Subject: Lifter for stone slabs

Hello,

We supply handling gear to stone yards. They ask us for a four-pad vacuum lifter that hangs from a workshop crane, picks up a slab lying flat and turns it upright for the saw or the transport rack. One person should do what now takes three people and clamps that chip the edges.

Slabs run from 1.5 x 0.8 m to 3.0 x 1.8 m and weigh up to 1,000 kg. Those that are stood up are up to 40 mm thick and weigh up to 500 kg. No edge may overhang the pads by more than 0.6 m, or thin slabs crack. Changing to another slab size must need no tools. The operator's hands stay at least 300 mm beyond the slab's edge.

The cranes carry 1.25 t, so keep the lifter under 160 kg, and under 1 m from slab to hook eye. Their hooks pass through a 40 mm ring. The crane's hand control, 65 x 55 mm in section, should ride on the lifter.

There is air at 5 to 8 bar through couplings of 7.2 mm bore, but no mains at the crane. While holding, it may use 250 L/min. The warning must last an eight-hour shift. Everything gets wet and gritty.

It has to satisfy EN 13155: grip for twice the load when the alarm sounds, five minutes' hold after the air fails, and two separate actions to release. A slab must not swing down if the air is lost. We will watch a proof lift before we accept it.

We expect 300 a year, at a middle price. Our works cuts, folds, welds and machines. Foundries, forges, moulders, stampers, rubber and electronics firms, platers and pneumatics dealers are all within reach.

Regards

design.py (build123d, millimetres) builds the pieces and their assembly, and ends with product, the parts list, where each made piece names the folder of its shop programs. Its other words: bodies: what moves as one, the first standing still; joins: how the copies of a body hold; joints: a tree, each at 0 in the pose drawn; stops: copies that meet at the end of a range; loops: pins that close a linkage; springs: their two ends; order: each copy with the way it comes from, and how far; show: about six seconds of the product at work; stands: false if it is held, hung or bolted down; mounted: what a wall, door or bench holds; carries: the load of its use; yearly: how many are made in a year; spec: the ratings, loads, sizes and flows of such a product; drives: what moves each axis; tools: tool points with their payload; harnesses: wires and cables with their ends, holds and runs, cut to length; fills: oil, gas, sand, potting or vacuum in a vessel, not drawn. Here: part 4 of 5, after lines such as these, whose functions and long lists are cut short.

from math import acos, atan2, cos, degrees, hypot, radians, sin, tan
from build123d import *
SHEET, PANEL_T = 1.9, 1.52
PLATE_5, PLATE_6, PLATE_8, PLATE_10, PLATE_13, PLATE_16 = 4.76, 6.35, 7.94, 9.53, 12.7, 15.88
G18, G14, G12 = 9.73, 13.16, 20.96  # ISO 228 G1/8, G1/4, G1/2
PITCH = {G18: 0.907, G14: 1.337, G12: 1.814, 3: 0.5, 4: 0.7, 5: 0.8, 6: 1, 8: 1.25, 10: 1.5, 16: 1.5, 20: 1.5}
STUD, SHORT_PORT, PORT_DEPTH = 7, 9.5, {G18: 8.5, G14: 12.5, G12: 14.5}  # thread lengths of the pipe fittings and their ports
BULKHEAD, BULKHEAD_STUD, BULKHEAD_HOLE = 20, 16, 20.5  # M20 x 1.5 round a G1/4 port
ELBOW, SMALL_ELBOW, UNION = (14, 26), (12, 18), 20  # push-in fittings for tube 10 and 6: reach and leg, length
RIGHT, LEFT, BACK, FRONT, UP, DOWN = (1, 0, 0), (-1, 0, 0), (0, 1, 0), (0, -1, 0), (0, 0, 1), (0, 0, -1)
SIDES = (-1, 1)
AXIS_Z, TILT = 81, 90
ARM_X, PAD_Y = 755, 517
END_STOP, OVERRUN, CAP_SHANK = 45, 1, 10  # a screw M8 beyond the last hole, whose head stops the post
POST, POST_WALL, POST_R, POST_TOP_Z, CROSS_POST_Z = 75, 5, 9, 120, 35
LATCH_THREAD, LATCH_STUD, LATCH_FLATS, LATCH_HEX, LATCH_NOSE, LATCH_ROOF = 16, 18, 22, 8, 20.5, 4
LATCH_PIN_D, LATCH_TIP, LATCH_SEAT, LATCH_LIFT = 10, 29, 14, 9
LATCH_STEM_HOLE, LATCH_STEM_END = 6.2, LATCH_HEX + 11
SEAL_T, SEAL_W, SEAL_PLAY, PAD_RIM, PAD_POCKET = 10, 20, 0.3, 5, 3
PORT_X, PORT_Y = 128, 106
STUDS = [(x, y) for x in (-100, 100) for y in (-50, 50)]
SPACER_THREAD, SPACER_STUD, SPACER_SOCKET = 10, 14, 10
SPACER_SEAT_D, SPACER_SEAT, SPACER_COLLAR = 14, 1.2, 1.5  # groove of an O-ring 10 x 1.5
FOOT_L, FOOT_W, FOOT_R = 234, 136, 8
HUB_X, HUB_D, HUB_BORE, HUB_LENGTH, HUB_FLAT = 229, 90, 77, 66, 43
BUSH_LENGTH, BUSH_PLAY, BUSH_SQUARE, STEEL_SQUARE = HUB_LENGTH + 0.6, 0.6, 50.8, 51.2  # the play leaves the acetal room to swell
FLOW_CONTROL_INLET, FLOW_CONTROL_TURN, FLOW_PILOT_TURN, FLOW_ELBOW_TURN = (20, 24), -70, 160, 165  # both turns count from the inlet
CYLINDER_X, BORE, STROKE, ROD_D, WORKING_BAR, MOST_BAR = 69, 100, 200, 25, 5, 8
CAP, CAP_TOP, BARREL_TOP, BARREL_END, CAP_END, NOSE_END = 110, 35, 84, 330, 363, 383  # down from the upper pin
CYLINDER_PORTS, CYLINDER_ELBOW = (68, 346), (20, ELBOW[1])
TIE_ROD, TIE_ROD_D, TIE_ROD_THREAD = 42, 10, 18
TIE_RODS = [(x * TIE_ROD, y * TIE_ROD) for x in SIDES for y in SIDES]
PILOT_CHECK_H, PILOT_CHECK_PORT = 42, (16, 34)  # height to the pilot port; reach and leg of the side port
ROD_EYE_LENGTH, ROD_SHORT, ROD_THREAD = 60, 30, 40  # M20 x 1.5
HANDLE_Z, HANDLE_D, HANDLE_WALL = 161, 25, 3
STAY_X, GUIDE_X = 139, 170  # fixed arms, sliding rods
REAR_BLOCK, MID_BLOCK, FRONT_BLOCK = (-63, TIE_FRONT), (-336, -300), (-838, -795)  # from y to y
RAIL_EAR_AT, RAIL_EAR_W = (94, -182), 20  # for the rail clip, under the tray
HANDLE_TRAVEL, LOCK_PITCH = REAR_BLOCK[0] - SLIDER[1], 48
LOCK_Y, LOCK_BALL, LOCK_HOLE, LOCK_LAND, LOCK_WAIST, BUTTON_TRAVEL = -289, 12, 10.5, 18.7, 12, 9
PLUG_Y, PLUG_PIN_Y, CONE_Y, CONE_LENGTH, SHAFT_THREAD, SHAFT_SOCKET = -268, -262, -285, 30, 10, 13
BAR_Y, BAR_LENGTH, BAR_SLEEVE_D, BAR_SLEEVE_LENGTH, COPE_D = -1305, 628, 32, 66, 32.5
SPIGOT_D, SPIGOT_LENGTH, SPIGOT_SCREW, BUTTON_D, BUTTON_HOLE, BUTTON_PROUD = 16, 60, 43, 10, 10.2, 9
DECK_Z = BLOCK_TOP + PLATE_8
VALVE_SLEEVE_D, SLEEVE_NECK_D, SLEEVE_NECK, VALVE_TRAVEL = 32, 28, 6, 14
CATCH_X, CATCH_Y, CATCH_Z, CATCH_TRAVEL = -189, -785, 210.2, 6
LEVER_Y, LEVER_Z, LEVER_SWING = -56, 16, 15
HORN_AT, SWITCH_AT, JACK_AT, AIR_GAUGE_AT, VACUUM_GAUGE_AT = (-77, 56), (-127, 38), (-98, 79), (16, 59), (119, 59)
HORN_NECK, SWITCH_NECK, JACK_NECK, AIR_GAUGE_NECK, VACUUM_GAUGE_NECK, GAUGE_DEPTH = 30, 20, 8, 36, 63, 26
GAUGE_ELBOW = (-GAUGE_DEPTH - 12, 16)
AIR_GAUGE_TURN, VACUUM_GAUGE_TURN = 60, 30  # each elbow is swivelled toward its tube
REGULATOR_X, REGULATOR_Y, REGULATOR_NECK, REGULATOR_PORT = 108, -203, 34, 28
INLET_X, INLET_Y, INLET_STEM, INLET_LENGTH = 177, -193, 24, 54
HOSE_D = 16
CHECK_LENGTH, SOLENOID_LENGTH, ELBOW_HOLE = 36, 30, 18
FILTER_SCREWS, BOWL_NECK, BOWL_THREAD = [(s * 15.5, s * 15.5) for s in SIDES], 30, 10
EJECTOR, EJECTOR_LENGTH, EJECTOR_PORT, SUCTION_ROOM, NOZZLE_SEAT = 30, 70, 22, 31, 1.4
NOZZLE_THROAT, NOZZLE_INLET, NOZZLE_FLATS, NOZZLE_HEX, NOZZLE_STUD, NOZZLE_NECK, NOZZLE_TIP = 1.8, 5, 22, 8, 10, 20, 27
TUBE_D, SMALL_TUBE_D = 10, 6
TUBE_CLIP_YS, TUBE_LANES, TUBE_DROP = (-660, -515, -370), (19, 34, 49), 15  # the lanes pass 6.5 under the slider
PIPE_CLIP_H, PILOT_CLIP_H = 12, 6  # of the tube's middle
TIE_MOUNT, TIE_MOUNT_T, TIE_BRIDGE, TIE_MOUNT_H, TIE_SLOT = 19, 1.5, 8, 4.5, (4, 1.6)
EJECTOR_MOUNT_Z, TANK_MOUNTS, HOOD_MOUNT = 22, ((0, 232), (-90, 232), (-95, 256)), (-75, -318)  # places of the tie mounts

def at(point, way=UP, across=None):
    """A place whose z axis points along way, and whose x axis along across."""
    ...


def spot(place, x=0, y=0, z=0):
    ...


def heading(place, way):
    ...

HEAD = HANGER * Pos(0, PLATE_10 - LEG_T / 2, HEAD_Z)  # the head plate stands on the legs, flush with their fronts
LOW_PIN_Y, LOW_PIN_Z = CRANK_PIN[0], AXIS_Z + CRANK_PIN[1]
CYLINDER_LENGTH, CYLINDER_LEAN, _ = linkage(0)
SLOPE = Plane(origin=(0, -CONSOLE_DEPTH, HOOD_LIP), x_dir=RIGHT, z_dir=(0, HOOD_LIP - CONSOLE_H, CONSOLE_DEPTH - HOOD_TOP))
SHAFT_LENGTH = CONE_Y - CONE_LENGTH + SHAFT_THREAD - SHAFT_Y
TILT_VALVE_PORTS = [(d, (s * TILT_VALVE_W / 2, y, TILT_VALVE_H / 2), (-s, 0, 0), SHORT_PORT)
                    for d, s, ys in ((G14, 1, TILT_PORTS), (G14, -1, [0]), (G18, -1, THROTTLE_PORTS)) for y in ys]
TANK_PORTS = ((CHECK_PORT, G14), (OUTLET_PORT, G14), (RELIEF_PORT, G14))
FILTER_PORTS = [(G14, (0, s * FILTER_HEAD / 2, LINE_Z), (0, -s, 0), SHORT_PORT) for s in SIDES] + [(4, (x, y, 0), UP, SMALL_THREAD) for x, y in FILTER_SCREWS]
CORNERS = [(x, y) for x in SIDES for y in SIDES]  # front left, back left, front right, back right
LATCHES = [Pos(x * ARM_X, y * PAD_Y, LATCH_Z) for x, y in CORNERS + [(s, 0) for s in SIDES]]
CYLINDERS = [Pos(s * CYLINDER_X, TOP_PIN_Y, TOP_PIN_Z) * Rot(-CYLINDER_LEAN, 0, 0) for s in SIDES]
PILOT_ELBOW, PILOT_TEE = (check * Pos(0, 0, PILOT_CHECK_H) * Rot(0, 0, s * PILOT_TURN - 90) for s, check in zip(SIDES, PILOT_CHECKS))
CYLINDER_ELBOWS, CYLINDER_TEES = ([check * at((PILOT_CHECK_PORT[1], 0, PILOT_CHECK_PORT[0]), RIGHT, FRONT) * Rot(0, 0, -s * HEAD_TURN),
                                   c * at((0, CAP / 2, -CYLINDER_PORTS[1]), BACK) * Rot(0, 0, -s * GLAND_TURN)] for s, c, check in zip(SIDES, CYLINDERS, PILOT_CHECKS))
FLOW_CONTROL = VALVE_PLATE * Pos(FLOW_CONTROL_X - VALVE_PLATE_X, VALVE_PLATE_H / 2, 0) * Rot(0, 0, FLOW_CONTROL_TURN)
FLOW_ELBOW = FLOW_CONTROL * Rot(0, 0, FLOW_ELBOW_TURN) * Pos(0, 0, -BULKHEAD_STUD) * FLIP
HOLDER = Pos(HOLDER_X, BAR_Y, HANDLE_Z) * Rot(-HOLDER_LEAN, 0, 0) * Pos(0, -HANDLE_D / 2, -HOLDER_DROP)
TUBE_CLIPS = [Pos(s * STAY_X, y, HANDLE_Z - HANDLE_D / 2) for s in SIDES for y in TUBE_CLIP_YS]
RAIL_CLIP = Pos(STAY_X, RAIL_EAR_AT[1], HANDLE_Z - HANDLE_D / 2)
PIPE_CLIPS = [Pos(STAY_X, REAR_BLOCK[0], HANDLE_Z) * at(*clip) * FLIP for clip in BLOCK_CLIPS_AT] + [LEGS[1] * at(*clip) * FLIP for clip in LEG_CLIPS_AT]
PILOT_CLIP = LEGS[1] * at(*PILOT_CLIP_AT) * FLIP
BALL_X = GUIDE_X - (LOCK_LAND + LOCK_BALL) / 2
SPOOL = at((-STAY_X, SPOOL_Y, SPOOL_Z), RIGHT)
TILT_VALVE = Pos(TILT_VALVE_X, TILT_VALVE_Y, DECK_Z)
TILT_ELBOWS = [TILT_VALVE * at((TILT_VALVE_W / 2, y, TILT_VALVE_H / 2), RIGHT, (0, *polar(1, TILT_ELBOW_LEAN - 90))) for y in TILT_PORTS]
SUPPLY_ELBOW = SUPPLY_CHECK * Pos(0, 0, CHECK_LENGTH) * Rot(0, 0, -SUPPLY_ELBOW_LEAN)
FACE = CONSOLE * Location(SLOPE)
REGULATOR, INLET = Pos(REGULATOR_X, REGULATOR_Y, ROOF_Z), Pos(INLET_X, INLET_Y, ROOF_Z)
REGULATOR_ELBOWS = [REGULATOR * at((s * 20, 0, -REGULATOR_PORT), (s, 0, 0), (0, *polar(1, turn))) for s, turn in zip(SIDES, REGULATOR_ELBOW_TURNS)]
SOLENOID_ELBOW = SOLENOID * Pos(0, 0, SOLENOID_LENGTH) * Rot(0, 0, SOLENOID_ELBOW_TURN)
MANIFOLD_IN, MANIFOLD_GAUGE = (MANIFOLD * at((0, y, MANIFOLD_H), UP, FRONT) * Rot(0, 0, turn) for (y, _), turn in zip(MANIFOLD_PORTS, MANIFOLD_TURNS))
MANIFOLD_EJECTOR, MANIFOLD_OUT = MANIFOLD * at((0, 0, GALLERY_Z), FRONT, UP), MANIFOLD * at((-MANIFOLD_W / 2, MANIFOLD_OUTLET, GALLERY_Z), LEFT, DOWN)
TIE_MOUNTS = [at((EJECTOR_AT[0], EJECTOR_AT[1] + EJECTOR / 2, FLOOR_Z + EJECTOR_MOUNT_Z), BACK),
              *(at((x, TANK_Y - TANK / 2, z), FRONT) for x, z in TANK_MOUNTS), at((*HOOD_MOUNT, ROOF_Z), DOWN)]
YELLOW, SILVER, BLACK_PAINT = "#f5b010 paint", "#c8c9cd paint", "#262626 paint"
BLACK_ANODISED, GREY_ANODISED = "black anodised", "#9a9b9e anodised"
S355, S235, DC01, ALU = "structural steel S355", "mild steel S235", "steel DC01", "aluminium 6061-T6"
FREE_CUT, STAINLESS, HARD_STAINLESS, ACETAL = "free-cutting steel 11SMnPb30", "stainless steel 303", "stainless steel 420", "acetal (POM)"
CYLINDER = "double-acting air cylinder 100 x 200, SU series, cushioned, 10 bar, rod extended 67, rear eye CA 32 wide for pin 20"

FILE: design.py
LEVER_VALVE = "5/3 hand lever valve G1/4, closed centre, spring centred"
INLET_COCK = "mini ball valve G1/4 with push-in 10"
AIR_REGULATOR = "panel filter regulator G1/4, 5 um, automatic drain, 0.5 to 8.5 bar, locking knob"
VACUUM_FILTER = "vacuum filter and water trap G1/4, 40 um, aluminium head, screwed bowl with O-ring"
HANDS, WHERE = ("left", "right"), ("front left", "back left", "front right", "back right")
PAD_PLATES = ("Left pad plate-1", "Right pad plate-1", "Right pad plate-2", "Left pad plate-2")
CARRIERS = [f"{w} pad" for w in WHERE] + [f"{h} arm" for h in HANDS]  # the bodies that carry the latches
CYLINDER_FITTINGS = (["Cylinder elbow-1", "Cylinder elbow-2", "Small elbow-4"], ["Cylinder tee-1", "Cylinder tee-2", "Small tee-1"])  # head, gland, pilot
ARM_TRAVEL = ARM_X - POST / 2 - HUB_X - BUSH_LENGTH / 2 - PLATE_8
PAD_TRAVEL = PAD_Y - FOOT_W / 2 - POST / 2
BALL_TRAVEL = (LOCK_LAND - LOCK_WAIST) / 2
THRUST = 0.0785 * BORE**2  # N for each bar


def made(name, material, finish, *threads):
    return {name: {"folder": name.lower().replace(" ", "_"), "material": material, "finish": finish, **({"threads": list(threads)} if threads else {})}}


def bought(name, what, finish, material, grams, *threads):
    return {name: {"bought": what, "finish": finish, "material": material, "grams": grams, **({"threads": list(threads)} if threads else {})}}


def thread(male, d, start, way, length, pitch=None):
    return {"male": male, "d": d, "pitch": pitch or PITCH[d], "from": start, "to": spot(at(start, way), z=length)}


def male(d, z0=-STUD, z1=0, pitch=None):
    return thread(True, d, (0, 0, z0), UP, z1 - z0, pitch)


def female(d, z0, z1, pitch=None):
    return thread(False, d, (0, 0, z0), UP, z1 - z0, pitch)


def port(d, start, way, depth):
    return thread(False, d, start, way, depth)


def tie_rod_threads(male, z, way, length):
    return [thread(male, TIE_ROD_D, (x, y, -z), way, length) for x, y in TIE_RODS]


def pad_threads(hand):
    holes = [(G14, hand * PORT_X, -PORT_Y), *((SPACER_THREAD, *place) for place in STUDS)]
    return [port(d, (x, y, 0), UP, PLATE_16 - PAD_POCKET) for d, x, y in holes]


def named(name, *numbers):
    return [f"{name}-{n}" for n in numbers]


def lot(name, count, k=1):
    """The k-th lot of count copies."""
    return named(name, *range((k - 1) * count + 1, k * count + 1))


def each(k, *names):
    return [f"{name}-{k}" for name in names]


def put(names, way=None, travel=60):
    return {"put": [names] if isinstance(names, str) else names, **({"from": way, "travel": travel} if way else {})}


def group(name, *steps):
    return {"group": name, "steps": list(steps)}


def joint(name, kind, on, moves, point, axis, span=None, **more):
    return {"name": name, "type": kind, "on": on, "moves": moves, "at": point, "axis": axis, **({"range": span} if span else {}), **more}


def setting(owners, name, value):
    """The same value for the joint of this name on each owner."""
    return {f"{owner} {name}": value for owner in owners}


def mouth(copy, place, z, way=UP):
    """A tube's end in a straight fitting."""
    return {"on": copy, "by": "fitting", "at": spot(place, z=z), "out": heading(place, way)}


def leg_mouth(copy, place, size=ELBOW, side=1):
    """A tube's end in an elbow or a tee."""
    reach, leg = size
    return mouth(copy, place * Pos(side * leg, 0), reach, (side, 0, 0))


def clipped(copy, place, way=BACK):
    return {"by": copy, "at": spot(place), "along": heading(place, way)}


def lane(k, *clips):
    """The k-th seats of these tube clips, and the straight lengths between them."""
    seats = [clipped(f"Tube clip-{n}", TUBE_CLIPS[n - 1] * Pos(TUBE_LANES[k - 1], 0, -TUBE_DROP)) for n in clips]
    return [stage for seat in seats for stage in (TUBE_CLIP_YS[1] - TUBE_CLIP_YS[0], seat)][1:]


def under_rail(k):
    """Straight on from the last tube clip to the rail clip."""
    return RAIL_EAR_AT[1] - TUBE_CLIP_YS[-1], clipped("Rail clip-1", RAIL_CLIP * Pos(TUBE_LANES[k - 1], 0, -TUBE_DROP))


def pipe_clip(n):
    return clipped(f"Pipe clip-{n}", PIPE_CLIPS[n - 1] * Pos(0, 0, PIPE_CLIP_H))


def line(name, stock, after, *way):
    """One tube or hose from fitting to fitting; between them stand its free lengths, the points that it is led by, and its clips."""
    start, *clips, end = (stage for stage in way if isinstance(stage, dict))
    return {"name": name, "after": after, "ends": {start["on"]: start, end["on"]: end}, "holds": {clip["by"]: clip for clip in clips},
            "runs": [[stage.get("on", stage["by"]) if isinstance(stage, dict) else stage for stage in way]], "cables": [{**stock, "from": start["on"], "to": end["on"]}]}


def link(name, stock, after, start, end):
    """A straight line between two fittings that face each other."""
    return line(name, stock, after, start, round((Vector(end["at"]) - Vector(start["at"])).length, 1), end)


def plugs(**housings):
    """Crimp housings on the alarm board's headers."""
    return {ref: {"board": "Alarm board-1", "ref": ref, "by": f"JST {housing}"} for ref, housing in housings.items()}


def terminals(copy, kind, place, way, row, pitch):
    """The tabs, lugs or own leads of a bought unit."""
    return {"on": copy, "by": kind, "at": spot(place), "out": heading(place, way), "row": heading(place, row), "pitch": pitch}


def behind(place, depth):
    """The back of an instrument on the alarm panel."""
    return FACE * Pos(*place, PANEL_T - depth)


def tied(n, bundle):
    """A cable tie on a tie mount, round a bundle so thick."""
    return {"tie": f"Tie mount-{n}", "at": spot(TIE_MOUNTS[n - 1], z=TIE_MOUNT_H + bundle / 2), "along": heading(TIE_MOUNTS[n - 1], RIGHT)}


def wires(start, end, size, amps, **colours):
    """One wire for each net, pin to like pin."""
    return [[net, f"{start}.{pin}", f"{end}.{pin}", f"{size} {colour}", amps] for pin, (net, colour) in enumerate(colours.items(), 1)]


CHECK_THREADS = male(G14), female(G14, CHECK_LENGTH - SHORT_PORT, CHECK_LENGTH)
PIECES = {
    **made("Hub", S355, YELLOW), **made("Left leg", S355, YELLOW), **made("Right leg", S355, YELLOW), **made("Tie", S355, YELLOW),
    **made("Head plate", S355, YELLOW), **made("Head rib", S355, YELLOW), **made("Head bar", S355, YELLOW),
    **made("Head lug", S355, BLACK_PAINT), **made("Valve plate", S235, YELLOW),
    **made("Pivot bush", ACETAL, "white plastic"), **made("Pivot flange", S235, "zinc steel"),
    **made("Beam", "alloy steel 42CrMo4", SILVER), **made("Crank sleeve", S355, SILVER), **made("Crank lug", S355, SILVER), **made("Cylinder pin", "steel C45", "zinc steel"),
    **made("Cross post", S355, SILVER), **made("Cross arm", S355, SILVER), **made("Pad post", S355, SILVER), **made("Pad foot", S355, SILVER),
    **made("Post web", S355, SILVER), **made("Post top", S355, SILVER, female(LATCH_THREAD, 0, PLATE_8)),
    **made("Pad post top", S355, SILVER, female(LATCH_THREAD, 0, PLATE_13)),
    **made("Latch body", FREE_CUT, "zinc steel", male(LATCH_THREAD, -LATCH_STUD, 0)),
    **made("Latch pin", HARD_STAINLESS, "stainless steel", male(6, LATCH_ROOF, LATCH_STEM_END)),
    **made("Latch spring", "stainless steel 304", "stainless steel"),
    **made("Left pad plate", ALU, GREY_ANODISED, *pad_threads(1)), **made("Right pad plate", ALU, GREY_ANODISED, *pad_threads(-1)),
    **made("Pad seal", "foam", "#a9aaac plastic"), **made("Limiter", ALU, "aluminium"), **made("Pad tread", "rubber", "black rubber"),  # the foam is closed-cell sponge rubber
    **made("Pad spacer", FREE_CUT, "zinc steel", male(SPACER_THREAD, -SPACER_STUD, -SPACER_COLLAR)),
    **made("Rear block", ALU, "aluminium"), **made("Middle block", ALU, "aluminium"), **made("Front block", ALU, "aluminium"),
    **made("Handle arm", S355, "zinc steel"), **made("Guide rod", S355, "zinc steel"), **made("Bridge", S355, "zinc steel"), **made("Rail", S355, SILVER),
    **made("Rod bush", ACETAL, "light grey plastic"), **made("Slider", ACETAL, "light grey plastic"), **made("Rod plug", ALU, "aluminium"),
    **made("Lock spring", "stainless steel 304", "stainless steel"), **made("Tube clip", ACETAL, "light grey plastic"), **made("Rail clip", ACETAL, "light grey plastic"),
    **made("Lock cone", HARD_STAINLESS, "stainless steel", female(6, -CONE_LENGTH, SHAFT_SOCKET - CONE_LENGTH)),
    **made("Lock shaft", S235, "zinc steel", male(6, 0, 2 * SHAFT_THREAD), male(6, SHAFT_LENGTH - 2 * SHAFT_THREAD, SHAFT_LENGTH)),
    **made("Lock button", STAINLESS, "stainless steel", female(6, SPIGOT_LENGTH - SHAFT_SOCKET, SPIGOT_LENGTH)),
    **made("Handlebar", S355, SILVER), **made("Bar sleeve", S235, SILVER), **made("Bar spigot", S355, SILVER),
    **made("Holder body", DC01, SILVER), **made("Holder front", DC01, SILVER),
    **made("Valve spool", ALU, BLACK_ANODISED), **made("Valve sleeve", ACETAL, "black plastic"),
    **made("Valve upright", ALU, "aluminium"), **made("Valve base", ALU, "aluminium"), **made("Lever plate", ALU, "aluminium"),
    **made("Safety catch", "stainless steel 304", "stainless steel", female(5, 0, PLATE_8)),
    **made("Catch stem", STAINLESS, "stainless steel", male(5, CATCH_Z - DECK_Z, CATCH_Z - DECK_Z + PLATE_8)),
    **made("Catch spring", "stainless steel 304", "stainless steel"), **made("Catch bush", "brass C360", "brass"),
    **made("Tray", DC01, SILVER), **made("Hood", DC01, SILVER), **made("Hood side", DC01, SILVER), **made("Battery dock", DC01, "zinc steel"),
    **made("Alarm panel", "aluminium 5052-H32", "#c3d2c8 paint"), **made("Alarm board", "FR4", "green plastic"),
    **made("Tank shell", S235, SILVER), **made("Tank end", S235, SILVER), **made("Drain boss", S235, SILVER),
    **made("Tank port end", S235, SILVER, *(port(d, (*place, 0), UP, PLATE_13) for place, d in TANK_PORTS)),
    **made("Ejector", ALU, "aluminium", female(G14, NOZZLE_SEAT, PORT_DEPTH[G14])), **made("Diffuser", "brass C360", "brass"),
    **made("Nozzle", "brass C360", "brass", male(G14, 0, NOZZLE_STUD), male(G18, -NOZZLE_HEX - STUD, -NOZZLE_HEX)),
    **made("Manifold", ALU, "aluminium"), **made("Distributor", ALU, BLACK_ANODISED), **made("Centre distributor", ALU, "aluminium"),
    **bought("Cylinder head", CYLINDER, BLACK_PAINT, "aluminium A380", 1500, port(G12, (0, CAP / 2, -CYLINDER_PORTS[0]), FRONT, PORT_DEPTH[G12]),
             *tie_rod_threads(False, BARREL_TOP, UP, BARREL_TOP - CAP_TOP)),
    **bought("Cylinder barrel", CYLINDER, "aluminium", "aluminium 6063-T6", 1600,
             *tie_rod_threads(True, BARREL_TOP, UP, TIE_ROD_THREAD), *tie_rod_threads(True, BARREL_END, DOWN, TIE_ROD_THREAD)),
    **bought("Cylinder gland", CYLINDER, BLACK_PAINT, "aluminium A380", 950, port(G12, (0, CAP / 2, -CYLINDER_PORTS[1]), FRONT, PORT_DEPTH[G12]),
             *tie_rod_threads(False, BARREL_END, DOWN, CAP_END - BARREL_END)),
    **bought("Piston rod", CYLINDER, "chrome", "steel C45", 2100, male(20, ROD_SHORT - CYLINDER_LENGTH, ROD_SHORT + ROD_THREAD - CYLINDER_LENGTH, 1.5)),
    **bought("Rod eye", "rod eye M20x1.5 with dry bearing bush, bore 20, 32 wide", "zinc steel", "steel C45", 380, female(20, ROD_SHORT - 5, ROD_EYE_LENGTH, 1.5)),
    **bought("Pilot check", "pilot-operated check valve G1/2, banjo, pilot G1/8, manual vent, 10 bar", "black plastic", ALU, 130, male(G12, -12, 0),
             port(G12, (PILOT_CHECK_PORT[1], 0, PILOT_CHECK_PORT[0]), LEFT, PORT_DEPTH[G12]), port(G18, (0, 0, PILOT_CHECK_H), DOWN, PORT_DEPTH[G18])),
    **bought("Flow control", "one-way flow control valve, bulkhead M20x1.5, double banjo push-in 10 and 6 to G1/4", "zinc steel", ALU, 90,
             male(BULKHEAD, -BULKHEAD_STUD, 0), female(G14, -BULKHEAD_STUD, SHORT_PORT - BULKHEAD_STUD)),
    **bought("Tube cap", "ribbed insert for square tube 50 x 6", "white plastic", "LDPE", 17),
    **bought("Latch knob", "star knob 38, M6 insert", "black plastic", "PA6", 18, female(6, 0, 13)),
    **bought("Grip", "closed rubber grip 25 x 120", "black rubber", "rubber", 70),
    **bought("Hose tail", "swivel hose tail G1/4 with clamp ferrule for hose 16 x 10", "black plastic", "brass CW617N", 30, male(G14)),
    **bought("Long tail", "swivel hose tail G1/4 with clamp ferrule for hose 16 x 10, 30 high", "black plastic", "brass CW617N", 45, male(G14)),
    **bought("Tube elbow", "push-in elbow G1/4 for tube 10", "zinc steel", "brass CW617N", 30, male(G14)),
    **bought("Small elbow", "push-in elbow G1/8 for tube 6", "zinc steel", "brass CW617N", 14, male(G18)),
    **bought("Small tee", "push-in branch tee G1/8 for tube 6", "zinc steel", "brass CW617N", 18, male(G18)),
    **bought("Tube union", "push-in fitting G1/4 for tube 10", "zinc steel", "brass CW617N", 22, male(G14)),
    **bought("Cylinder elbow", "push-in elbow G1/2 for tube 10", "black plastic", "brass CW617N", 55, male(G12)),
    **bought("Cylinder tee", "push-in branch tee G1/2 for tube 10", "black plastic", "brass CW617N", 62, male(G12)),
    **bought("Port plug", "socket plug G1/8", "blackened steel", S235, 4, male(G18)),
    **bought("Tilt valve", LEVER_VALVE, "aluminium", ALU, 240, *(port(*words) for words in TILT_VALVE_PORTS)),
    **bought("Tilt lever", LEVER_VALVE, "black plastic", "steel C45", 40),
    **bought("Throttle", "exhaust throttle with silencer G1/8, knob and lock nut", "brass", "brass C360", 25, male(G18)),
    **bought("Inlet cock", INLET_COCK, "zinc steel", "brass CW617N", 80, female(G14, -11, 0)), **bought("Inlet cock handle", INLET_COCK, "black plastic", "brass CW617N", 20),
    **bought("Air plug", "quick coupling plug 7.2, G1/4", "zinc steel", S235, 22, male(G14, -10, 0)),
    **bought("Regulator", AIR_REGULATOR, "aluminium", "aluminium A380", 260, male(REGULATOR_NECK, 0, 8, 1.5), *(port(G14, (s * 20, 0, -REGULATOR_PORT), (-s, 0, 0), 10) for s in SIDES)),
    **bought("Regulator knob", AIR_REGULATOR, "#dcdde0 plastic", ACETAL, 15),
    **bought("Check valve", "vacuum check valve G1/4, male to female, NBR seat", "zinc steel", "brass CW617N", 50, *CHECK_THREADS),
    **bought("Supply check", "air check valve G1/4, female to male, NBR seat, 10 bar", "brass", "brass CW617N", 50, *CHECK_THREADS),
    **bought("Filter", VACUUM_FILTER, "aluminium", "aluminium A380", 110, female(BOWL_NECK, 0, BOWL_THREAD, 1.5), *(port(*words) for words in FILTER_PORTS)),
    **bought("Filter bowl", VACUUM_FILTER, "clear", "PC", 30, male(BOWL_NECK, 0, BOWL_THREAD - 1, 1.5)),
    **bought("Silencer", "plastic silencer G1/4", "black plastic", "HDPE", 6, male(G14)),
    **bought("Solenoid valve", "2/2 solenoid valve G1/8, normally open, 12 V 4.8 W", "black plastic", ALU, 110, female(G18, 0, 9), female(G18, SOLENOID_LENGTH - 9, SOLENOID_LENGTH)),
    **bought("Vacuum switch", "vacuum switch G1/8, two contacts that close at -60 and -75 kPa, 12 V 2 A", "brass", "brass CW617N", 70, male(G18)),
    **bought("Relief valve", "safety relief valve G1/4, set to 0.5 bar, vacuum-tight NBR seat", "brass", "brass CW617N", 45, male(G14)),
    **bought("Drain plug", "hexagon plug G1/4 with captive NBR seal", "brass", "brass CW617N", 25, male(G14)),
    **bought("Air gauge", "panel pressure gauge 40, 0 to 10 bar, push-in 6", "#d5e6e6 plastic", "ABS", 60, male(AIR_GAUGE_NECK, -12, 0, 1.5)),
    **bought("Vacuum gauge", "panel vacuum gauge 63, -100 to 0 kPa, push-in 6", "white plastic", "ABS", 120, male(VACUUM_GAUGE_NECK, -12, 0, 1.5)),
    **bought("Horn", "panel horn 12 V 0.4 W, 95 dB", "#2e3440 plastic", "ABS", 25, male(HORN_NECK, -12, 0, 1.5)),
    **bought("Mode switch", "round rocker switch on-off-on, 12 V 6 A", "black plastic", "PA6", 8, male(SWITCH_NECK, -12, 0, 1)),
    **bought("Voltmeter", "snap-in panel voltmeter 12 V 0.1 W", "black plastic", "ABS", 8),
    **bought("Battery", "lithium-ion battery 12 V 5 Ah with protection board and thermistor", "blue plastic", "ABS", 260),
    **bought("Grommet", "grommet 10 for hole 16", "black rubber", "rubber", 1),
    **bought("Pipe clip", "snap-in pipe clip for tube 10, 12 high, fir-tree foot for blind hole 5", "light grey plastic", "PA6", 2),
    **bought("Pilot clip", "snap-in pipe clip for tube 6, 6 high, fir-tree foot for blind hole 5", "light grey plastic", "PA6", 1),
    **bought("Tie mount", "self-adhesive cable tie mount 19 x 19, acrylic adhesive", "white plastic", "PA6", 1),
    **bought("Regulator nut", "panel ring nut M34x1.5", "#dcdde0 plastic", "PA6", 2, female(REGULATOR_NECK, 0, 4, 1.5)),
    **bought("Horn nut", "horn ring nut M30x1.5", "black plastic", "PA6", 2, female(HORN_NECK, 0, 4, 1.5)),
    **bought("Switch nut", "panel ring nut M20x1", "black plastic", "PA6", 1, female(SWITCH_NECK, 0, 4, 1)),
    **bought("Air gauge nut", "panel ring nut M36x1.5", "black plastic", "PA6", 2, female(AIR_GAUGE_NECK, 0, 4, 1.5)),
    **bought("Vacuum gauge nut", "panel ring nut M63x1.5", "black plastic", "PA6", 3, female(VACUUM_GAUGE_NECK, 0, 4, 1.5)),
    "Circlip": {"bought": "circlip DIN 471 20 x 1.2", "finish": "zinc steel", "material": "spring steel", "grams": 1.5, "flexible": True},
    **bought("Slider pin", "spring pin ISO 8752 5 x 32", "stainless steel", "stainless spring steel 301", 3),
    **{name: {"bought": size, **({"finish": "zinc steel"} if size.startswith("ISO") else {})} for name, size in {
        "Bulkhead nut": "ISO4035 M20x1.5", "Flange screw": "ISO10642 M4x16", "Set screw": "ISO4026 M5x16", "Crank bolt": "ISO4017 M12x80", "Crank nut": "ISO7040 M12",
        "Rod nut": "ISO4035 M20x1.5", "Limiter screw": "ISO10642 M5x12", "Pad screw": "ISO4017 M8x16", "Pad screw seal": "ORING 10x1.5", "Pad washer": "ISO7089 M8",
        "Tie screw": "ISO4762 M8x35", "Rail bolt": "ISO4017 M6x16", "Arm bolt": "ISO4017 M6x50", "Block nut": "ISO7040 M6", "Block screw": "ISO4762 M6x40",
        "Stop screw": "ISO4762 M5x10", "Clip screw": "ISO7380 M5x12", "End stop": "ISO4762 M8x10", "Floor screw": "ISO4762 M4x12",
        "Lock ball": "BALL 12", "Shaft nut": "ISO4035 M6", "Stop washer": "ISO7089 M6", "Spigot screw": "ISO4762 M4x8", "Sleeve seal": "ORING 19.5x2.65", "Upright screw": "ISO10642 M4x16", "Catch clip": "DIN6799 4",
        "Tilt valve screw": "ISO4762 M4x25", "Tray screw": "ISO7380 M6x8", "Clinch nut": "CLINCH M5", "Tank screw": "ISO7380 M6x10", "Nozzle seal": "ORING 12.8x1.8",
        "Manifold screw": "ISO7380 M6x12", "Standoff": "STANDOFF M3x10", "Board screw": "ISO7045 M3x6", "Sheet screw": "ISO7380 M5x8",
        "Charge socket": "JACK 5.5x2.1", "Socket nut": "ISO4035 M8x1", "Distributor screw": "ISO4762 M5x30"}.items()},
}

BODIES = {
    "hanger": ["Head plate-1"],
    "beam": ["Beam-1", "Crank sleeve-1", *lot("Crank lug", 4), *lot("Crank bolt", 2), *lot("Crank nut", 2), *lot("Pivot bush", 2), *lot("Pivot flange", 4),
             *lot("Flange screw", 16), *lot("Set screw", 4), *lot("Tube cap", 2, 3), *lot("End stop", 2, 3), *lot("Cylinder pin", 2, 2), *lot("Circlip", 4, 2)],
    "handle": ["Handlebar-1", "Holder body-1", "Holder front-1",
               *(c for k in (1, 2) for c in each(k, "Guide rod", "Slider", "Rod plug", "Slider pin", "Lock spring", "Bar sleeve", "Bar spigot", "Spigot screw", "Grip"))],
    "sleeve": ["Valve sleeve-1", *lot("Sleeve seal", 3)],
    "catch": each(1, "Safety catch", "Catch stem", "Catch clip"),
    "lever": ["Tilt lever-1"], "regulator knob": ["Regulator knob-1"], "inlet handle": ["Inlet cock handle-1"],
}
JOINS = [[a, b, "weld"] for a, b in (  # MIG fillets; the hood's and the holder's corners and the tank are TIG welded
    ("Left leg-1", "Hub-1"), ("Right leg-1", "Hub-2"), ("Tie-1", "Left leg-1"), ("Tie-1", "Right leg-1"), ("Head plate-1", "Left leg-1"), ("Head plate-1", "Right leg-1"),
    ("Head rib-1", "Left leg-1"), ("Head rib-2", "Right leg-1"), ("Head rib-1", "Head plate-1"), ("Head rib-2", "Head plate-1"),
    ("Head bar-1", "Head plate-1"), ("Head bar-1", "Head rib-1"), ("Head bar-1", "Head rib-2"),
    ("Valve plate-1", "Right leg-1"), ("Holder front-1", "Holder body-1"), ("Holder body-1", "Handlebar-1"),
    ("Tank end-1", "Tank shell-1"), ("Tank port end-1", "Tank shell-1"), ("Drain boss-1", "Tank shell-1"))]
JOINS += [["Diffuser-1", "Ejector-1", "press"], ["Catch bush-1", "Valve base-1", "press"]]
JOINS += [[c, "Tray-1", "press"] for c in lot("Clinch nut", 9) + lot("Standoff", 4)] + [["Voltmeter-1", c, "snap"] for c in ("Hood-1", "Alarm panel-1")]
JOINS += [[clip, c, "press"] for clip, c in zip([*lot("Pipe clip", 4), "Pilot clip-1"], ["Rear block-2"] * 2 + ["Right leg-1"] * 3)]

JOINS += [[mount, c, "glue"] for mount, c in zip(lot("Tie mount", 5), ("Ejector-1", *["Tank shell-1"] * len(TANK_MOUNTS), "Hood-1"))]
JOINTS = [
    joint("tilt", "hinge", "hanger", "beam", (0, 0, AXIS_Z), RIGHT, [0, TILT]),  # the stroke's cushioned ends stop it within a degree beyond
    joint("handle", "slide", "hanger", "handle", (GUIDE_X, FRONT_BLOCK[1], HANDLE_Z), BACK, [0, HANDLE_TRAVEL], holds_by=["Lock ball-1", "Handle arm-1"],
          after={f"{h} {name}": travel for h in HANDS for name, travel in (("button", BUTTON_TRAVEL), ("ball", BALL_TRAVEL))}),
    joint("safety catch", "slide", "hanger", "catch", (CATCH_X, CATCH_Y, DECK_Z), DOWN, [0, CATCH_TRAVEL]),
    joint("release", "slide", "hanger", "sleeve", spot(SPOOL), LEFT, [0, VALVE_TRAVEL], after={"safety catch": CATCH_TRAVEL}, holds_by=["Sleeve seal-1", "Valve spool-1"]),
    # The lever springs back to the middle; the regulator's knob is lifted to turn, and stops after some turns
    joint("tilt lever", "hinge", "hanger", "lever", spot(TILT_VALVE, 0, LEVER_Y, LEVER_Z), RIGHT, [-LEVER_SWING, LEVER_SWING], holds_by=["Tilt lever-1", "Tilt valve-1"]),
    joint("regulator", "hinge", "hanger", "regulator knob", spot(REGULATOR, z=20), UP, holds_by=["Regulator knob-1", "Regulator-1"]),
    joint("inlet cock", "hinge", "hanger", "inlet handle", spot(INLET, z=-INLET_STEM), BACK, [0, 90], holds_by=["Inlet cock handle-1", "Inlet cock-1"]),
]
STOPS = [("handle", 0, "Slider-1", "Middle block-1"), ("handle", HANDLE_TRAVEL, "Slider-1", "Rear block-1"),
         ("safety catch", 0, "Catch clip-1", "Catch bush-1"), ("safety catch", CATCH_TRAVEL, "Safety catch-1", "Catch bush-1"),
         ("release", 0, "Valve sleeve-1", "Valve upright-2"), ("release", VALVE_TRAVEL, "Valve sleeve-1", "Valve upright-1")]
SPRINGS = [{"copy": "Catch spring-1", "from": ["hanger", (CATCH_X, CATCH_Y, DECK_Z)], "to": ["catch", (CATCH_X, CATCH_Y, CATCH_Z)]}]
LOOPS = []
for k, (s, hand) in enumerate(zip(SIDES, HANDS), 1):
    cylinder, rod, arm, button, ball = (f"{hand} {name}" for name in ("cylinder", "rod", "arm", "button", "ball"))
    BODIES[cylinder] = each(k, "Cylinder barrel", "Cylinder head", "Cylinder gland", "Pilot check") + CYLINDER_FITTINGS[k - 1]
    BODIES[rod] = each(k, "Piston rod", "Rod nut", "Rod eye")
    BODIES[arm] = [*each(k, "Cross post", "Post top"), *lot("Post web", 2, k), *lot("Cross arm", 2, k), *lot("Tube cap", 2, k), *lot("End stop", 2, k)]
    BODIES[button], BODIES[ball] = each(k, "Lock button", "Stop washer", "Lock shaft", "Lock cone") + lot("Shaft nut", 2, k), [f"Lock ball-{k}"]
    JOINTS += [
        joint(f"{hand} swing", "hinge", "hanger", cylinder, spot(CYLINDERS[k - 1]), RIGHT, [-4, 2]),
        joint(f"{hand} stroke", "slide", cylinder, rod, spot(CYLINDERS[k - 1], z=-CAP_END), heading(CYLINDERS[k - 1], DOWN), [-1, STROKE - 1]),
        joint(arm, "slide", "beam", arm, (s * ARM_X, 0, AXIS_Z), (-s, 0, 0), [-OVERRUN, ARM_TRAVEL],
              after={f"{arm} latch": LATCH_LIFT}, holds_by=[f"Latch pin-{k + 4}", "Beam-1"]),
        joint(button, "slide", "handle", button, (s * GUIDE_X, BAR_Y, HANDLE_Z), BACK, [0, BUTTON_TRAVEL]),
        joint(ball, "slide", "handle", ball, (s * BALL_X, LOCK_Y, HANDLE_Z), (s, 0, 0), [0, BALL_TRAVEL], after={button: BUTTON_TRAVEL})]
    LOOPS += [{"between": [rod, "beam"], "at": (s * CYLINDER_X, LOW_PIN_Y, LOW_PIN_Z), "axis": RIGHT}]
    STOPS += [(arm, -OVERRUN, f"Cross post-{k}", f"End stop-{k + 4}"), (arm, ARM_TRAVEL, f"Cross post-{k}", f"Pivot flange-{3 * k - 2}"),
              (button, 0, *each(k, "Stop washer", "Bar spigot")), (button, BUTTON_TRAVEL, *each(k, "Lock cone", "Rod plug")),
              (ball, 0, *each(k, "Lock ball", "Handle arm")), (ball, BALL_TRAVEL, *each(k, "Lock ball", "Lock cone"))]
    SPRINGS += [{"copy": f"Lock spring-{k}", "from": [button, (s * GUIDE_X, CONE_Y, HANDLE_Z)], "to": ["handle", (s * GUIDE_X, PLUG_Y, HANDLE_Z)]}]
    JOINS += [[*each(k, "Post top", "Cross post"), "weld"], [f"Hood side-{k}", "Hood-1", "weld"],
              [f"Bar sleeve-{k}", "Handlebar-1", "solder"], [*each(k, "Bar spigot", "Bar sleeve"), "solder"],  # a lugged joint, silver brazed by torch
              [f"Grip-{k}", "Handlebar-1", "press"], [f"Tube cap-{k + 4}", "Beam-1", "press"], ["Bridge-1", f"Front block-{k}", "press"],
              [*each(k, "Rod bush", "Front block"), "press"],  # its barb also snaps behind the block
              [*each(k, "Slider pin", "Rod plug"), "press"], [*each(k, "Slider pin", "Slider"), "press"]]
for k, ((x, y), where) in enumerate(zip(CORNERS, WHERE), 1):
    pad, side = f"{where} pad", (k + 1) // 2
    BODIES[pad] = [PAD_PLATES[k - 1], *each(k, "Pad seal", "Limiter", "Pad tread", "Pad foot", "Pad post", "Pad post top", "Hose tail"), *lot("Limiter screw", 6, k),
                   *(c for name in ("Pad screw", "Pad screw seal", "Pad spacer", "Pad washer") for c in lot(name, 4, k))]
    JOINTS += [joint(pad, "slide", f"{HANDS[side - 1]} arm", pad, (x * ARM_X, y * PAD_Y, AXIS_Z), (0, -y, 0), [-OVERRUN, PAD_TRAVEL],
                     after={f"{pad} latch": LATCH_LIFT}, holds_by=each(k, "Latch pin", "Cross arm"))]
    STOPS += [(pad, -OVERRUN, *each(k, "Pad post", "End stop")), (pad, PAD_TRAVEL, f"Pad foot-{k}", f"Cross post-{side}")]
    JOINS += [[f"Head lug-{k}", "Head plate-1", "weld"], [f"Crank lug-{k}", "Crank sleeve-1", "weld"], [f"Cross arm-{k}", f"Cross post-{side}", "weld"],
              [*each(k, "Pad post", "Pad foot"), "weld"], [*each(k, "Pad post top", "Pad post"), "weld"], [f"Post web-{k}", f"Cross post-{side}", "weld"],
              [*each(k, "Tube cap", "Cross arm"), "press"], [f"Pad seal-{k}", PAD_PLATES[k - 1], "glue"], [*each(k, "Pad tread", "Limiter"), "glue"]]
for k, (carrier, place) in enumerate(zip(CARRIERS, LATCHES), 1):
    latch = f"{carrier} latch"
    BODIES[carrier] += each(k, "Latch body", "Latch spring")
    BODIES[latch] = each(k, "Latch pin", "Latch knob")
    JOINTS += [joint(latch, "slide", carrier, latch, spot(place), UP, [0, LATCH_LIFT])]
    STOPS += [(latch, 0, *each(k, "Latch knob", "Latch body")), (latch, LATCH_LIFT, *each(k, "Latch pin", "Latch body"))]
    SPRINGS += [{"copy": f"Latch spring-{k}", "from": [latch, spot(place, z=-LATCH_SEAT)], "to": [carrier, spot(place, z=LATCH_ROOF)]}]

OUTWARD, INWARD = tuple(SLOPE.z_dir), tuple(-SLOPE.z_dir)
ALONG_ROD, ROD_BACK = heading(CYLINDERS[0], DOWN), heading(CYLINDERS[0], BACK)
HANGER_STEPS = [
    put("Hub-1"), put("Left leg-1", UP), put("Tie-1", RIGHT), put("Right leg-1", RIGHT), put("Hub-2", DOWN), put("Head plate-1", heading(HEAD, FRONT), 100),
    put(lot("Head rib", 2), heading(HEAD, BACK)), put("Head bar-1", heading(HEAD, BACK)), put(lot("Head lug", 4), heading(HEAD, FRONT)), put("Valve plate-1", LEFT),
    *(step for k, inner, outer, way, out in ((1, 2, 1, RIGHT, LEFT), (2, 3, 4, LEFT, RIGHT)) for step in (
        put(f"Pivot bush-{k}", out, 80), put(f"Pivot flange-{inner}", way, 30), put(lot("Flange screw", 4, inner), way, 30),
        put(f"Pivot flange-{outer}", out), put(lot("Flange screw", 4, outer), out))),
    *(step for k, fittings in enumerate(CYLINDER_FITTINGS, 1) for step in (
        group(f"cylinder {k}", put(each(k, "Cylinder barrel", "Cylinder head", "Cylinder gland", "Piston rod")),
              put(f"Rod nut-{k}", ALONG_ROD), put(f"Rod eye-{k}", ALONG_ROD), put(f"Pilot check-{k}", ROD_BACK), put(fittings[0], ALONG_ROD), put(fittings[1:], ROD_BACK)),
        put(f"@cylinder {k}", FRONT, 150), put(f"Cylinder pin-{k}", (3 - 2 * k, 0, 0)))),
    group("crank", put("Crank sleeve-1"), put(named("Crank lug", 2, 3), UP), put(named("Crank lug", 1, 4), UP)),
    put("@crank", DOWN, 150), put("Cylinder pin-3", LEFT), put("Cylinder pin-4", RIGHT),
    put(named("Circlip", 1, 3, 5, 7), LEFT, 10), put(named("Circlip", 2, 4, 6, 8), RIGHT, 10),
    put("Beam-1", LEFT, 1100), put(lot("Crank bolt", 2), BACK, 90), put(lot("Crank nut", 2), FRONT), put(lot("Set screw", 4), BACK),
]
PIPE_CLIP_STEPS = [put(f"Pipe clip-{n}", heading(clip, UP), 15) for n, clip in enumerate(PIPE_CLIPS, 1)]
HANDLE_STEPS = [
    group("right block", put("Rear block-2"), *PIPE_CLIP_STEPS[:2]), put("Rear block-1", FRONT), put("@right block", FRONT),
    put(lot("Tie screw", 4), BACK), put(lot("Handle arm", 2), FRONT),
    *(step for k, out in ((1, LEFT), (2, RIGHT)) for step in (
        group(f"rod {k}", put(f"Guide rod-{k}"), put(f"Slider-{k}", BACK), put(f"Rod plug-{k}", BACK), put(f"Slider pin-{k}", UP)),
        put(f"@rod {k}", FRONT, 600), put(f"Lock ball-{k}", out), put(f"Lock spring-{k}", FRONT, 1100),
        group(f"lock {k}", put(f"Lock shaft-{k}"), put(f"Shaft nut-{2 * k - 1}", FRONT), put(f"Shaft nut-{2 * k}", BACK),
              put(f"Lock cone-{k}", BACK), put(f"Stop washer-{k}", FRONT), put(f"Lock button-{k}", FRONT)), put(f"@lock {k}", FRONT, 1100))),
    put(lot("Middle block", 2), FRONT, 560), put(lot("Stop screw", 2), DOWN),
    put(lot("Rail", 2), UP, 30), put(lot("Rail bolt", 4) + lot("Arm bolt", 2), UP, 52), put(lot("Block nut", 2), DOWN, 15),
    group("bridge", put("Front block-1"), put("Bridge-1", RIGHT), put("Front block-2", RIGHT), put(lot("Rod bush", 2), FRONT)), put("@bridge", FRONT, 560),
    group("sleeve", put("Valve sleeve-1"), put("Sleeve seal-1", LEFT), put("Sleeve seal-2", RIGHT), put("Sleeve seal-3", RIGHT)),
    group("valve base", put("Valve base-1"), put("Catch bush-1", UP), put("Catch stem-1", UP), put("Catch clip-1", BACK, 15), put("Catch spring-1", UP), put("Safety catch-1", UP)),
    group("slide valve", put("Valve spool-1"), put("@sleeve", RIGHT, 110), put("Valve upright-1", LEFT), put("Valve upright-2", RIGHT),
          put("Tube elbow-6", LEFT), put("Tube elbow-7", RIGHT), put("@valve base", DOWN), put(lot("Upright screw", 4), DOWN)),
    put("@slide valve", UP), put(lot("Block screw", 2), DOWN), put("Lever plate-1", UP), put(lot("Block screw", 2, 2), DOWN),
    group("tilt valve", put(["Tilt valve-1", "Tilt lever-1"]), put("Supply check-1", LEFT), put(lot("Throttle", 2), LEFT),
          put("Tube elbow-3", LEFT), put(lot("Tube elbow", 2), RIGHT)),
    put("@tilt valve", UP), put(lot("Tilt valve screw", 3), UP),
    group("handlebar", put("Handlebar-1"), put("Bar sleeve-1", LEFT, 200), put("Bar sleeve-2", RIGHT, 200), put(lot("Bar spigot", 2), BACK),
          put("Holder body-1", FRONT), put("Holder front-1", heading(HOLDER, FRONT), 80), put("Grip-1", LEFT, 130), put("Grip-2", RIGHT, 130)),
    put("@handlebar", FRONT, 100), put(lot("Spigot screw", 2), UP), put(lot("Tube clip", 6), DOWN), put(lot("Clip screw", 6), DOWN), put("Rail clip-1", DOWN), put("Clip screw-7", DOWN),
    *PIPE_CLIP_STEPS[2:], put("Pilot clip-1", heading(PILOT_CLIP, UP), 15),
    put("Flow control-1", heading(FLOW_CONTROL, UP)), put("Bulkhead nut-1", heading(FLOW_CONTROL, DOWN)), put("Tube elbow-8", heading(FLOW_CONTROL, DOWN)),
]
CONSOLE_STEPS = [
    group("ejector", put("Ejector-1"), *(put(fitted, UP) for fitted in each(1, "Diffuser", "Nozzle seal", "Nozzle", "Solenoid valve")),
          put("Small elbow-2", UP), put("Tube union-3", BACK), put("Tie mount-1", BACK)),
    group("tank", put("Tank shell-1"), put("Drain boss-1", DOWN), put("Tank end-1", LEFT), put("Tank port end-1", RIGHT), put("Drain plug-1", DOWN),
          *(put(fitted, RIGHT) for fitted in ("Tube elbow-10", "Relief valve-1", "Check valve-1", "Tube elbow-13"))),
    group("manifold", put("Manifold-1"), put(["Tube elbow-12", "Small elbow-1"], UP), put("Small elbow-5", FRONT), put("Tube elbow-9", LEFT)),
    group("filter", put(["Filter-1", "Filter bowl-1"]), put("Tube union-2", FRONT), put("Tube elbow-11", BACK)),
    group("centre distributor", put("Centre distributor-1"), put("Hose tail-7", LEFT), put("Hose tail-8", RIGHT), put("Tube union-1", BACK),
          put("Vacuum switch-1", BACK), put("Small elbow-3", UP)),
    group("tray", put("Tray-1"), put(lot("Clinch nut", 2), RIGHT), put(lot("Clinch nut", 2, 2), LEFT), put(named("Clinch nut", 5, 6, 7), FRONT),
          put(named("Clinch nut", 8, 9) + lot("Standoff", 4), DOWN), put("Grommet-1", UP), put("@manifold", UP), put(lot("Manifold screw", 2), DOWN),
          put("@filter", UP), put(lot("Floor screw", 2, 2), DOWN), put("@tank", UP), put(lot("Tank screw", 4), DOWN),
          put("@ejector", FRONT, 20), put(lot("Floor screw", 2, 3), DOWN), put("Silencer-1", DOWN), put("@centre distributor", FRONT, 20), put(lot("Floor screw", 2), DOWN),
          put(named("Tie mount", 2, 3, 4), FRONT, 15), put("Battery-1", UP), put("Battery dock-1", UP), put(named("Sheet screw", 4, 5), UP)),
    put("@tray", UP), put(lot("Tray screw", 4), UP), put("Alarm board-1", UP), put(lot("Board screw", 4), UP),
    group("hood", put("Hood-1"), put("Hood side-1", LEFT), put("Hood side-2", RIGHT), put("Alarm panel-1", OUTWARD),
          put(each(1, "Voltmeter", "Horn", "Mode switch", "Charge socket", "Air gauge", "Vacuum gauge"), OUTWARD),
          put(each(1, "Socket nut", "Horn nut", "Switch nut", "Air gauge nut", "Vacuum gauge nut"), INWARD),
          put(["Inlet cock-1", "Inlet cock handle-1"], FRONT), put("Air plug-1", UP),
          group("regulator", put(["Regulator-1", "Regulator knob-1"]), put("Tube elbow-4", LEFT), put("Tube elbow-5", RIGHT)), put("@regulator", DOWN), put("Regulator nut-1", UP),
          put("Tie mount-5", DOWN, 15)),
    *(step for k, out, way in ((1, LEFT, RIGHT), (2, RIGHT, LEFT)) for step in (
        group(f"distributor {k}", put(f"Distributor-{k}"), put(f"Port plug-{k}", BACK), put(f"Hose tail-{k + 4}", way),
              *(put(f"Long tail-{n}", out) for n in (2 * k - 1, 2 * k))),
        put(f"@distributor {k}", out), put(lot("Distributor screw", 2, k), out))),
    put("@hood", UP, 150), put(lot("Sheet screw", 3), BACK, 15),
]
PAD_STEPS = [
    *(step for k, s in enumerate(SIDES, 1) for step in (
        group(f"cross arm {k}", put(f"Cross post-{k}"), put(f"Post web-{2 * k - 1}", DOWN), put(f"Post web-{2 * k}", UP),
              put(f"Post top-{k}", UP), put(f"Cross arm-{2 * k - 1}", FRONT), put(f"Cross arm-{2 * k}", BACK)),
        put(f"@cross arm {k}", (s, 0, 0), 120))),
    *(step for k, (_, y) in enumerate(CORNERS, 1) for step in (
        group(f"bracket {k}", put(f"Pad foot-{k}"), put(f"Pad post-{k}", UP), put(f"Pad post top-{k}", UP)),
        group(f"pad {k}", put(PAD_PLATES[k - 1]), put(lot("Pad screw seal", 4, k), UP), put(lot("Pad spacer", 4, k), UP),
              put(f"@bracket {k}", UP), put(lot("Pad washer", 4, k), UP), put(lot("Pad screw", 4, k), UP),
              put(f"Pad seal-{k}", DOWN), put(f"Limiter-{k}", DOWN), put(f"Pad tread-{k}", DOWN), put(lot("Limiter screw", 6, k), DOWN), put(f"Hose tail-{k}", UP)),
        put(f"@pad {k}", (0, y, 0), 250), put(f"End stop-{k}", (-y, 0, 0), 20), put(f"Tube cap-{k}", (0, y, 0)))),
    put(lot("End stop", 2, 3), BACK, 20), put("Tube cap-5", LEFT), put("Tube cap-6", RIGHT),
    *(step for k in range(1, 7) for step in (
        group(f"latch {k}", put(f"Latch pin-{k}"), put(f"Latch spring-{k}", UP), put(f"Latch body-{k}", UP), put(f"Latch knob-{k}", UP)), put(f"@latch {k}", UP))),
]

# Air, 5 to 8 bar from the works' line at the plug: inlet cock, filter regulator (set to 5 or 6), manifold; from there tube 6 to the air gauge and to the
#   solenoid valve of the ejector, and tube 10 through the supply check to port 1 of the tilt valve. Its port 4 feeds the cylinder heads through their
#   pilot checks; port 2 opens these by a tube 6, and feeds the glands through the flow control.
# Pipe threads without an O-ring are set with anaerobic sealant, which also holds inlet cock and ejector at their angle; push-in elbows and tees swivel.
# Lengths are free lengths; a tube 10 is cut 20 longer for each fitting that it goes into, a tube 6 by 16, a hose by 15 for each hose tail.
# The three tubes and the loom between tray and hood lie in loops, so that the hood lifts by 120 before they are undone.
AIR_TUBE, SMALL_TUBE = {"kind": "white PU hose 10x6.5", "d": TUBE_D}, {"kind": "white PU hose 6x4", "d": SMALL_TUBE_D}
HOSE = {"kind": "clear wire-reinforced PVC hose 16x10", "d": HOSE_D}
CYLINDERS_HUNG, HANDLE_BUILT, TRAY_ON, HOOD_NEXT = "Set screw-4", "Tube elbow-8", "Tray screw-4", "Distributor screw-4"  # steps after which lines are laid
AIR_LINES = [  # in the console, under the right handle arm and behind the right leg
    line("Inlet tube", AIR_TUBE, "Regulator nut-1", mouth("Inlet cock-1", INLET, -INLET_LENGTH, DOWN),
         166, (165, -184, 230), (123, -176, 215), (86, -182, 228), leg_mouth("Tube elbow-4", REGULATOR_ELBOWS[0])),
    line("Regulator tube", AIR_TUBE, HOOD_NEXT, leg_mouth("Tube elbow-12", MANIFOLD_IN),
         235, (172, -275, 224), (166, -314, 266), (146, -282, 303), leg_mouth("Tube elbow-5", REGULATOR_ELBOWS[1])),
    line("Air gauge tube", SMALL_TUBE, HOOD_NEXT, leg_mouth("Small elbow-1", MANIFOLD_GAUGE, SMALL_ELBOW),
         205, (95, -268, 250), (73, -280, 294), (43, -315, 290), leg_mouth("Air gauge-1", FACE * Pos(*AIR_GAUGE_AT) * Rot(0, 0, AIR_GAUGE_TURN), GAUGE_ELBOW)),
    line("Ejector tube", SMALL_TUBE, "Silencer-1", leg_mouth("Small elbow-5", MANIFOLD_EJECTOR, SMALL_ELBOW),
         122, (136, -280, 277), leg_mouth("Small elbow-2", SOLENOID_ELBOW, SMALL_ELBOW)),
    line("Supply tube", AIR_TUBE, TRAY_ON, leg_mouth("Tube elbow-9", MANIFOLD_OUT),
         188, (115, -250, 128), *lane(1, 6, 5, 4), 155, leg_mouth("Tube elbow-3", SUPPLY_ELBOW)),
    line("Head tube", AIR_TUBE, HANDLE_BUILT, leg_mouth("Tube elbow-1", TILT_ELBOWS[0]), 162, *lane(2, 4, 5, 6), *under_rail(2), 135.2, pipe_clip(1),
         198, (172, 15, 145), pipe_clip(3), 150, pipe_clip(4), 222, leg_mouth("Cylinder tee-1", CYLINDER_TEES[0], CYLINDER_ELBOW)),
    line("Flow control tube", AIR_TUBE, HANDLE_BUILT, leg_mouth("Tube elbow-2", TILT_ELBOWS[1]), 135, *lane(3, 4, 5, 6), *under_rail(3),
         196, (187, -70, 120), pipe_clip(2), 81, leg_mouth("Flow control-1", FLOW_CONTROL, FLOW_CONTROL_INLET)),
    line("Gland tube", AIR_TUBE, HANDLE_BUILT, leg_mouth("Tube elbow-8", FLOW_ELBOW),
         195, (155, 5, 370), (120, -3, 410), leg_mouth("Cylinder tee-2", CYLINDER_TEES[1], CYLINDER_ELBOW)),
    line("Pilot tube", SMALL_TUBE, HANDLE_BUILT, leg_mouth("Flow control-1", FLOW_CONTROL * Rot(0, 0, FLOW_PILOT_TURN), FLOW_CONTROL_INLET),
         149, clipped("Pilot clip-1", PILOT_CLIP * Pos(0, 0, PILOT_CLIP_H)), 222, leg_mouth("Small tee-1", PILOT_TEE, SMALL_ELBOW)),
    line("Pilot link", SMALL_TUBE, CYLINDERS_HUNG, leg_mouth("Small tee-1", PILOT_TEE, SMALL_ELBOW, -1), 112, leg_mouth("Small elbow-4", PILOT_ELBOW, SMALL_ELBOW)),
    *(line(name, AIR_TUBE, CYLINDERS_HUNG, leg_mouth(f"Cylinder tee-{k}", tee, CYLINDER_ELBOW, -1), length, leg_mouth(f"Cylinder elbow-{k}", elbow, CYLINDER_ELBOW))
      for k, (name, tee, length, elbow) in enumerate(zip(("Head link", "Gland link"), CYLINDER_TEES, (89, 135), CYLINDER_ELBOWS), 1)),
]

# Vacuum: ejector, check valve, tank with drain and relief valve; tube 10 to the slide valve, and back through the filter to the centre distributor,
#   where switch and gauge read the pads; wire-reinforced hose 16, clamped at every end, to both distributors, and from there to the four pads.
# The pad hoses stand free between their ends; the front ones have the length that the whole tilt takes, and so bow out further
PAD_HOSES = (  # length, and the points that the fitter leads each by before it springs up
    (1100, (-400, -390, 170), (-440, -600, 200), (-540, -790, 250), (-650, -760, 300), (-660, -640, 200)),
    (1260, (-375, -245, 185), (-520, -35, 155), (-595, 155, 50), (-610, 420, 50), (-705, 600, 130)),
    (1030, (340, -370, 110), (330, -250, 40), (470, -170, 50), (570, -330, 50), (540, -580, 90)),
    (1290, (420, -250, 120), (590, -160, 110), (580, 55, 135), (590, 280, 55), (655, 440, 85)),  # an even arch without a kink
)
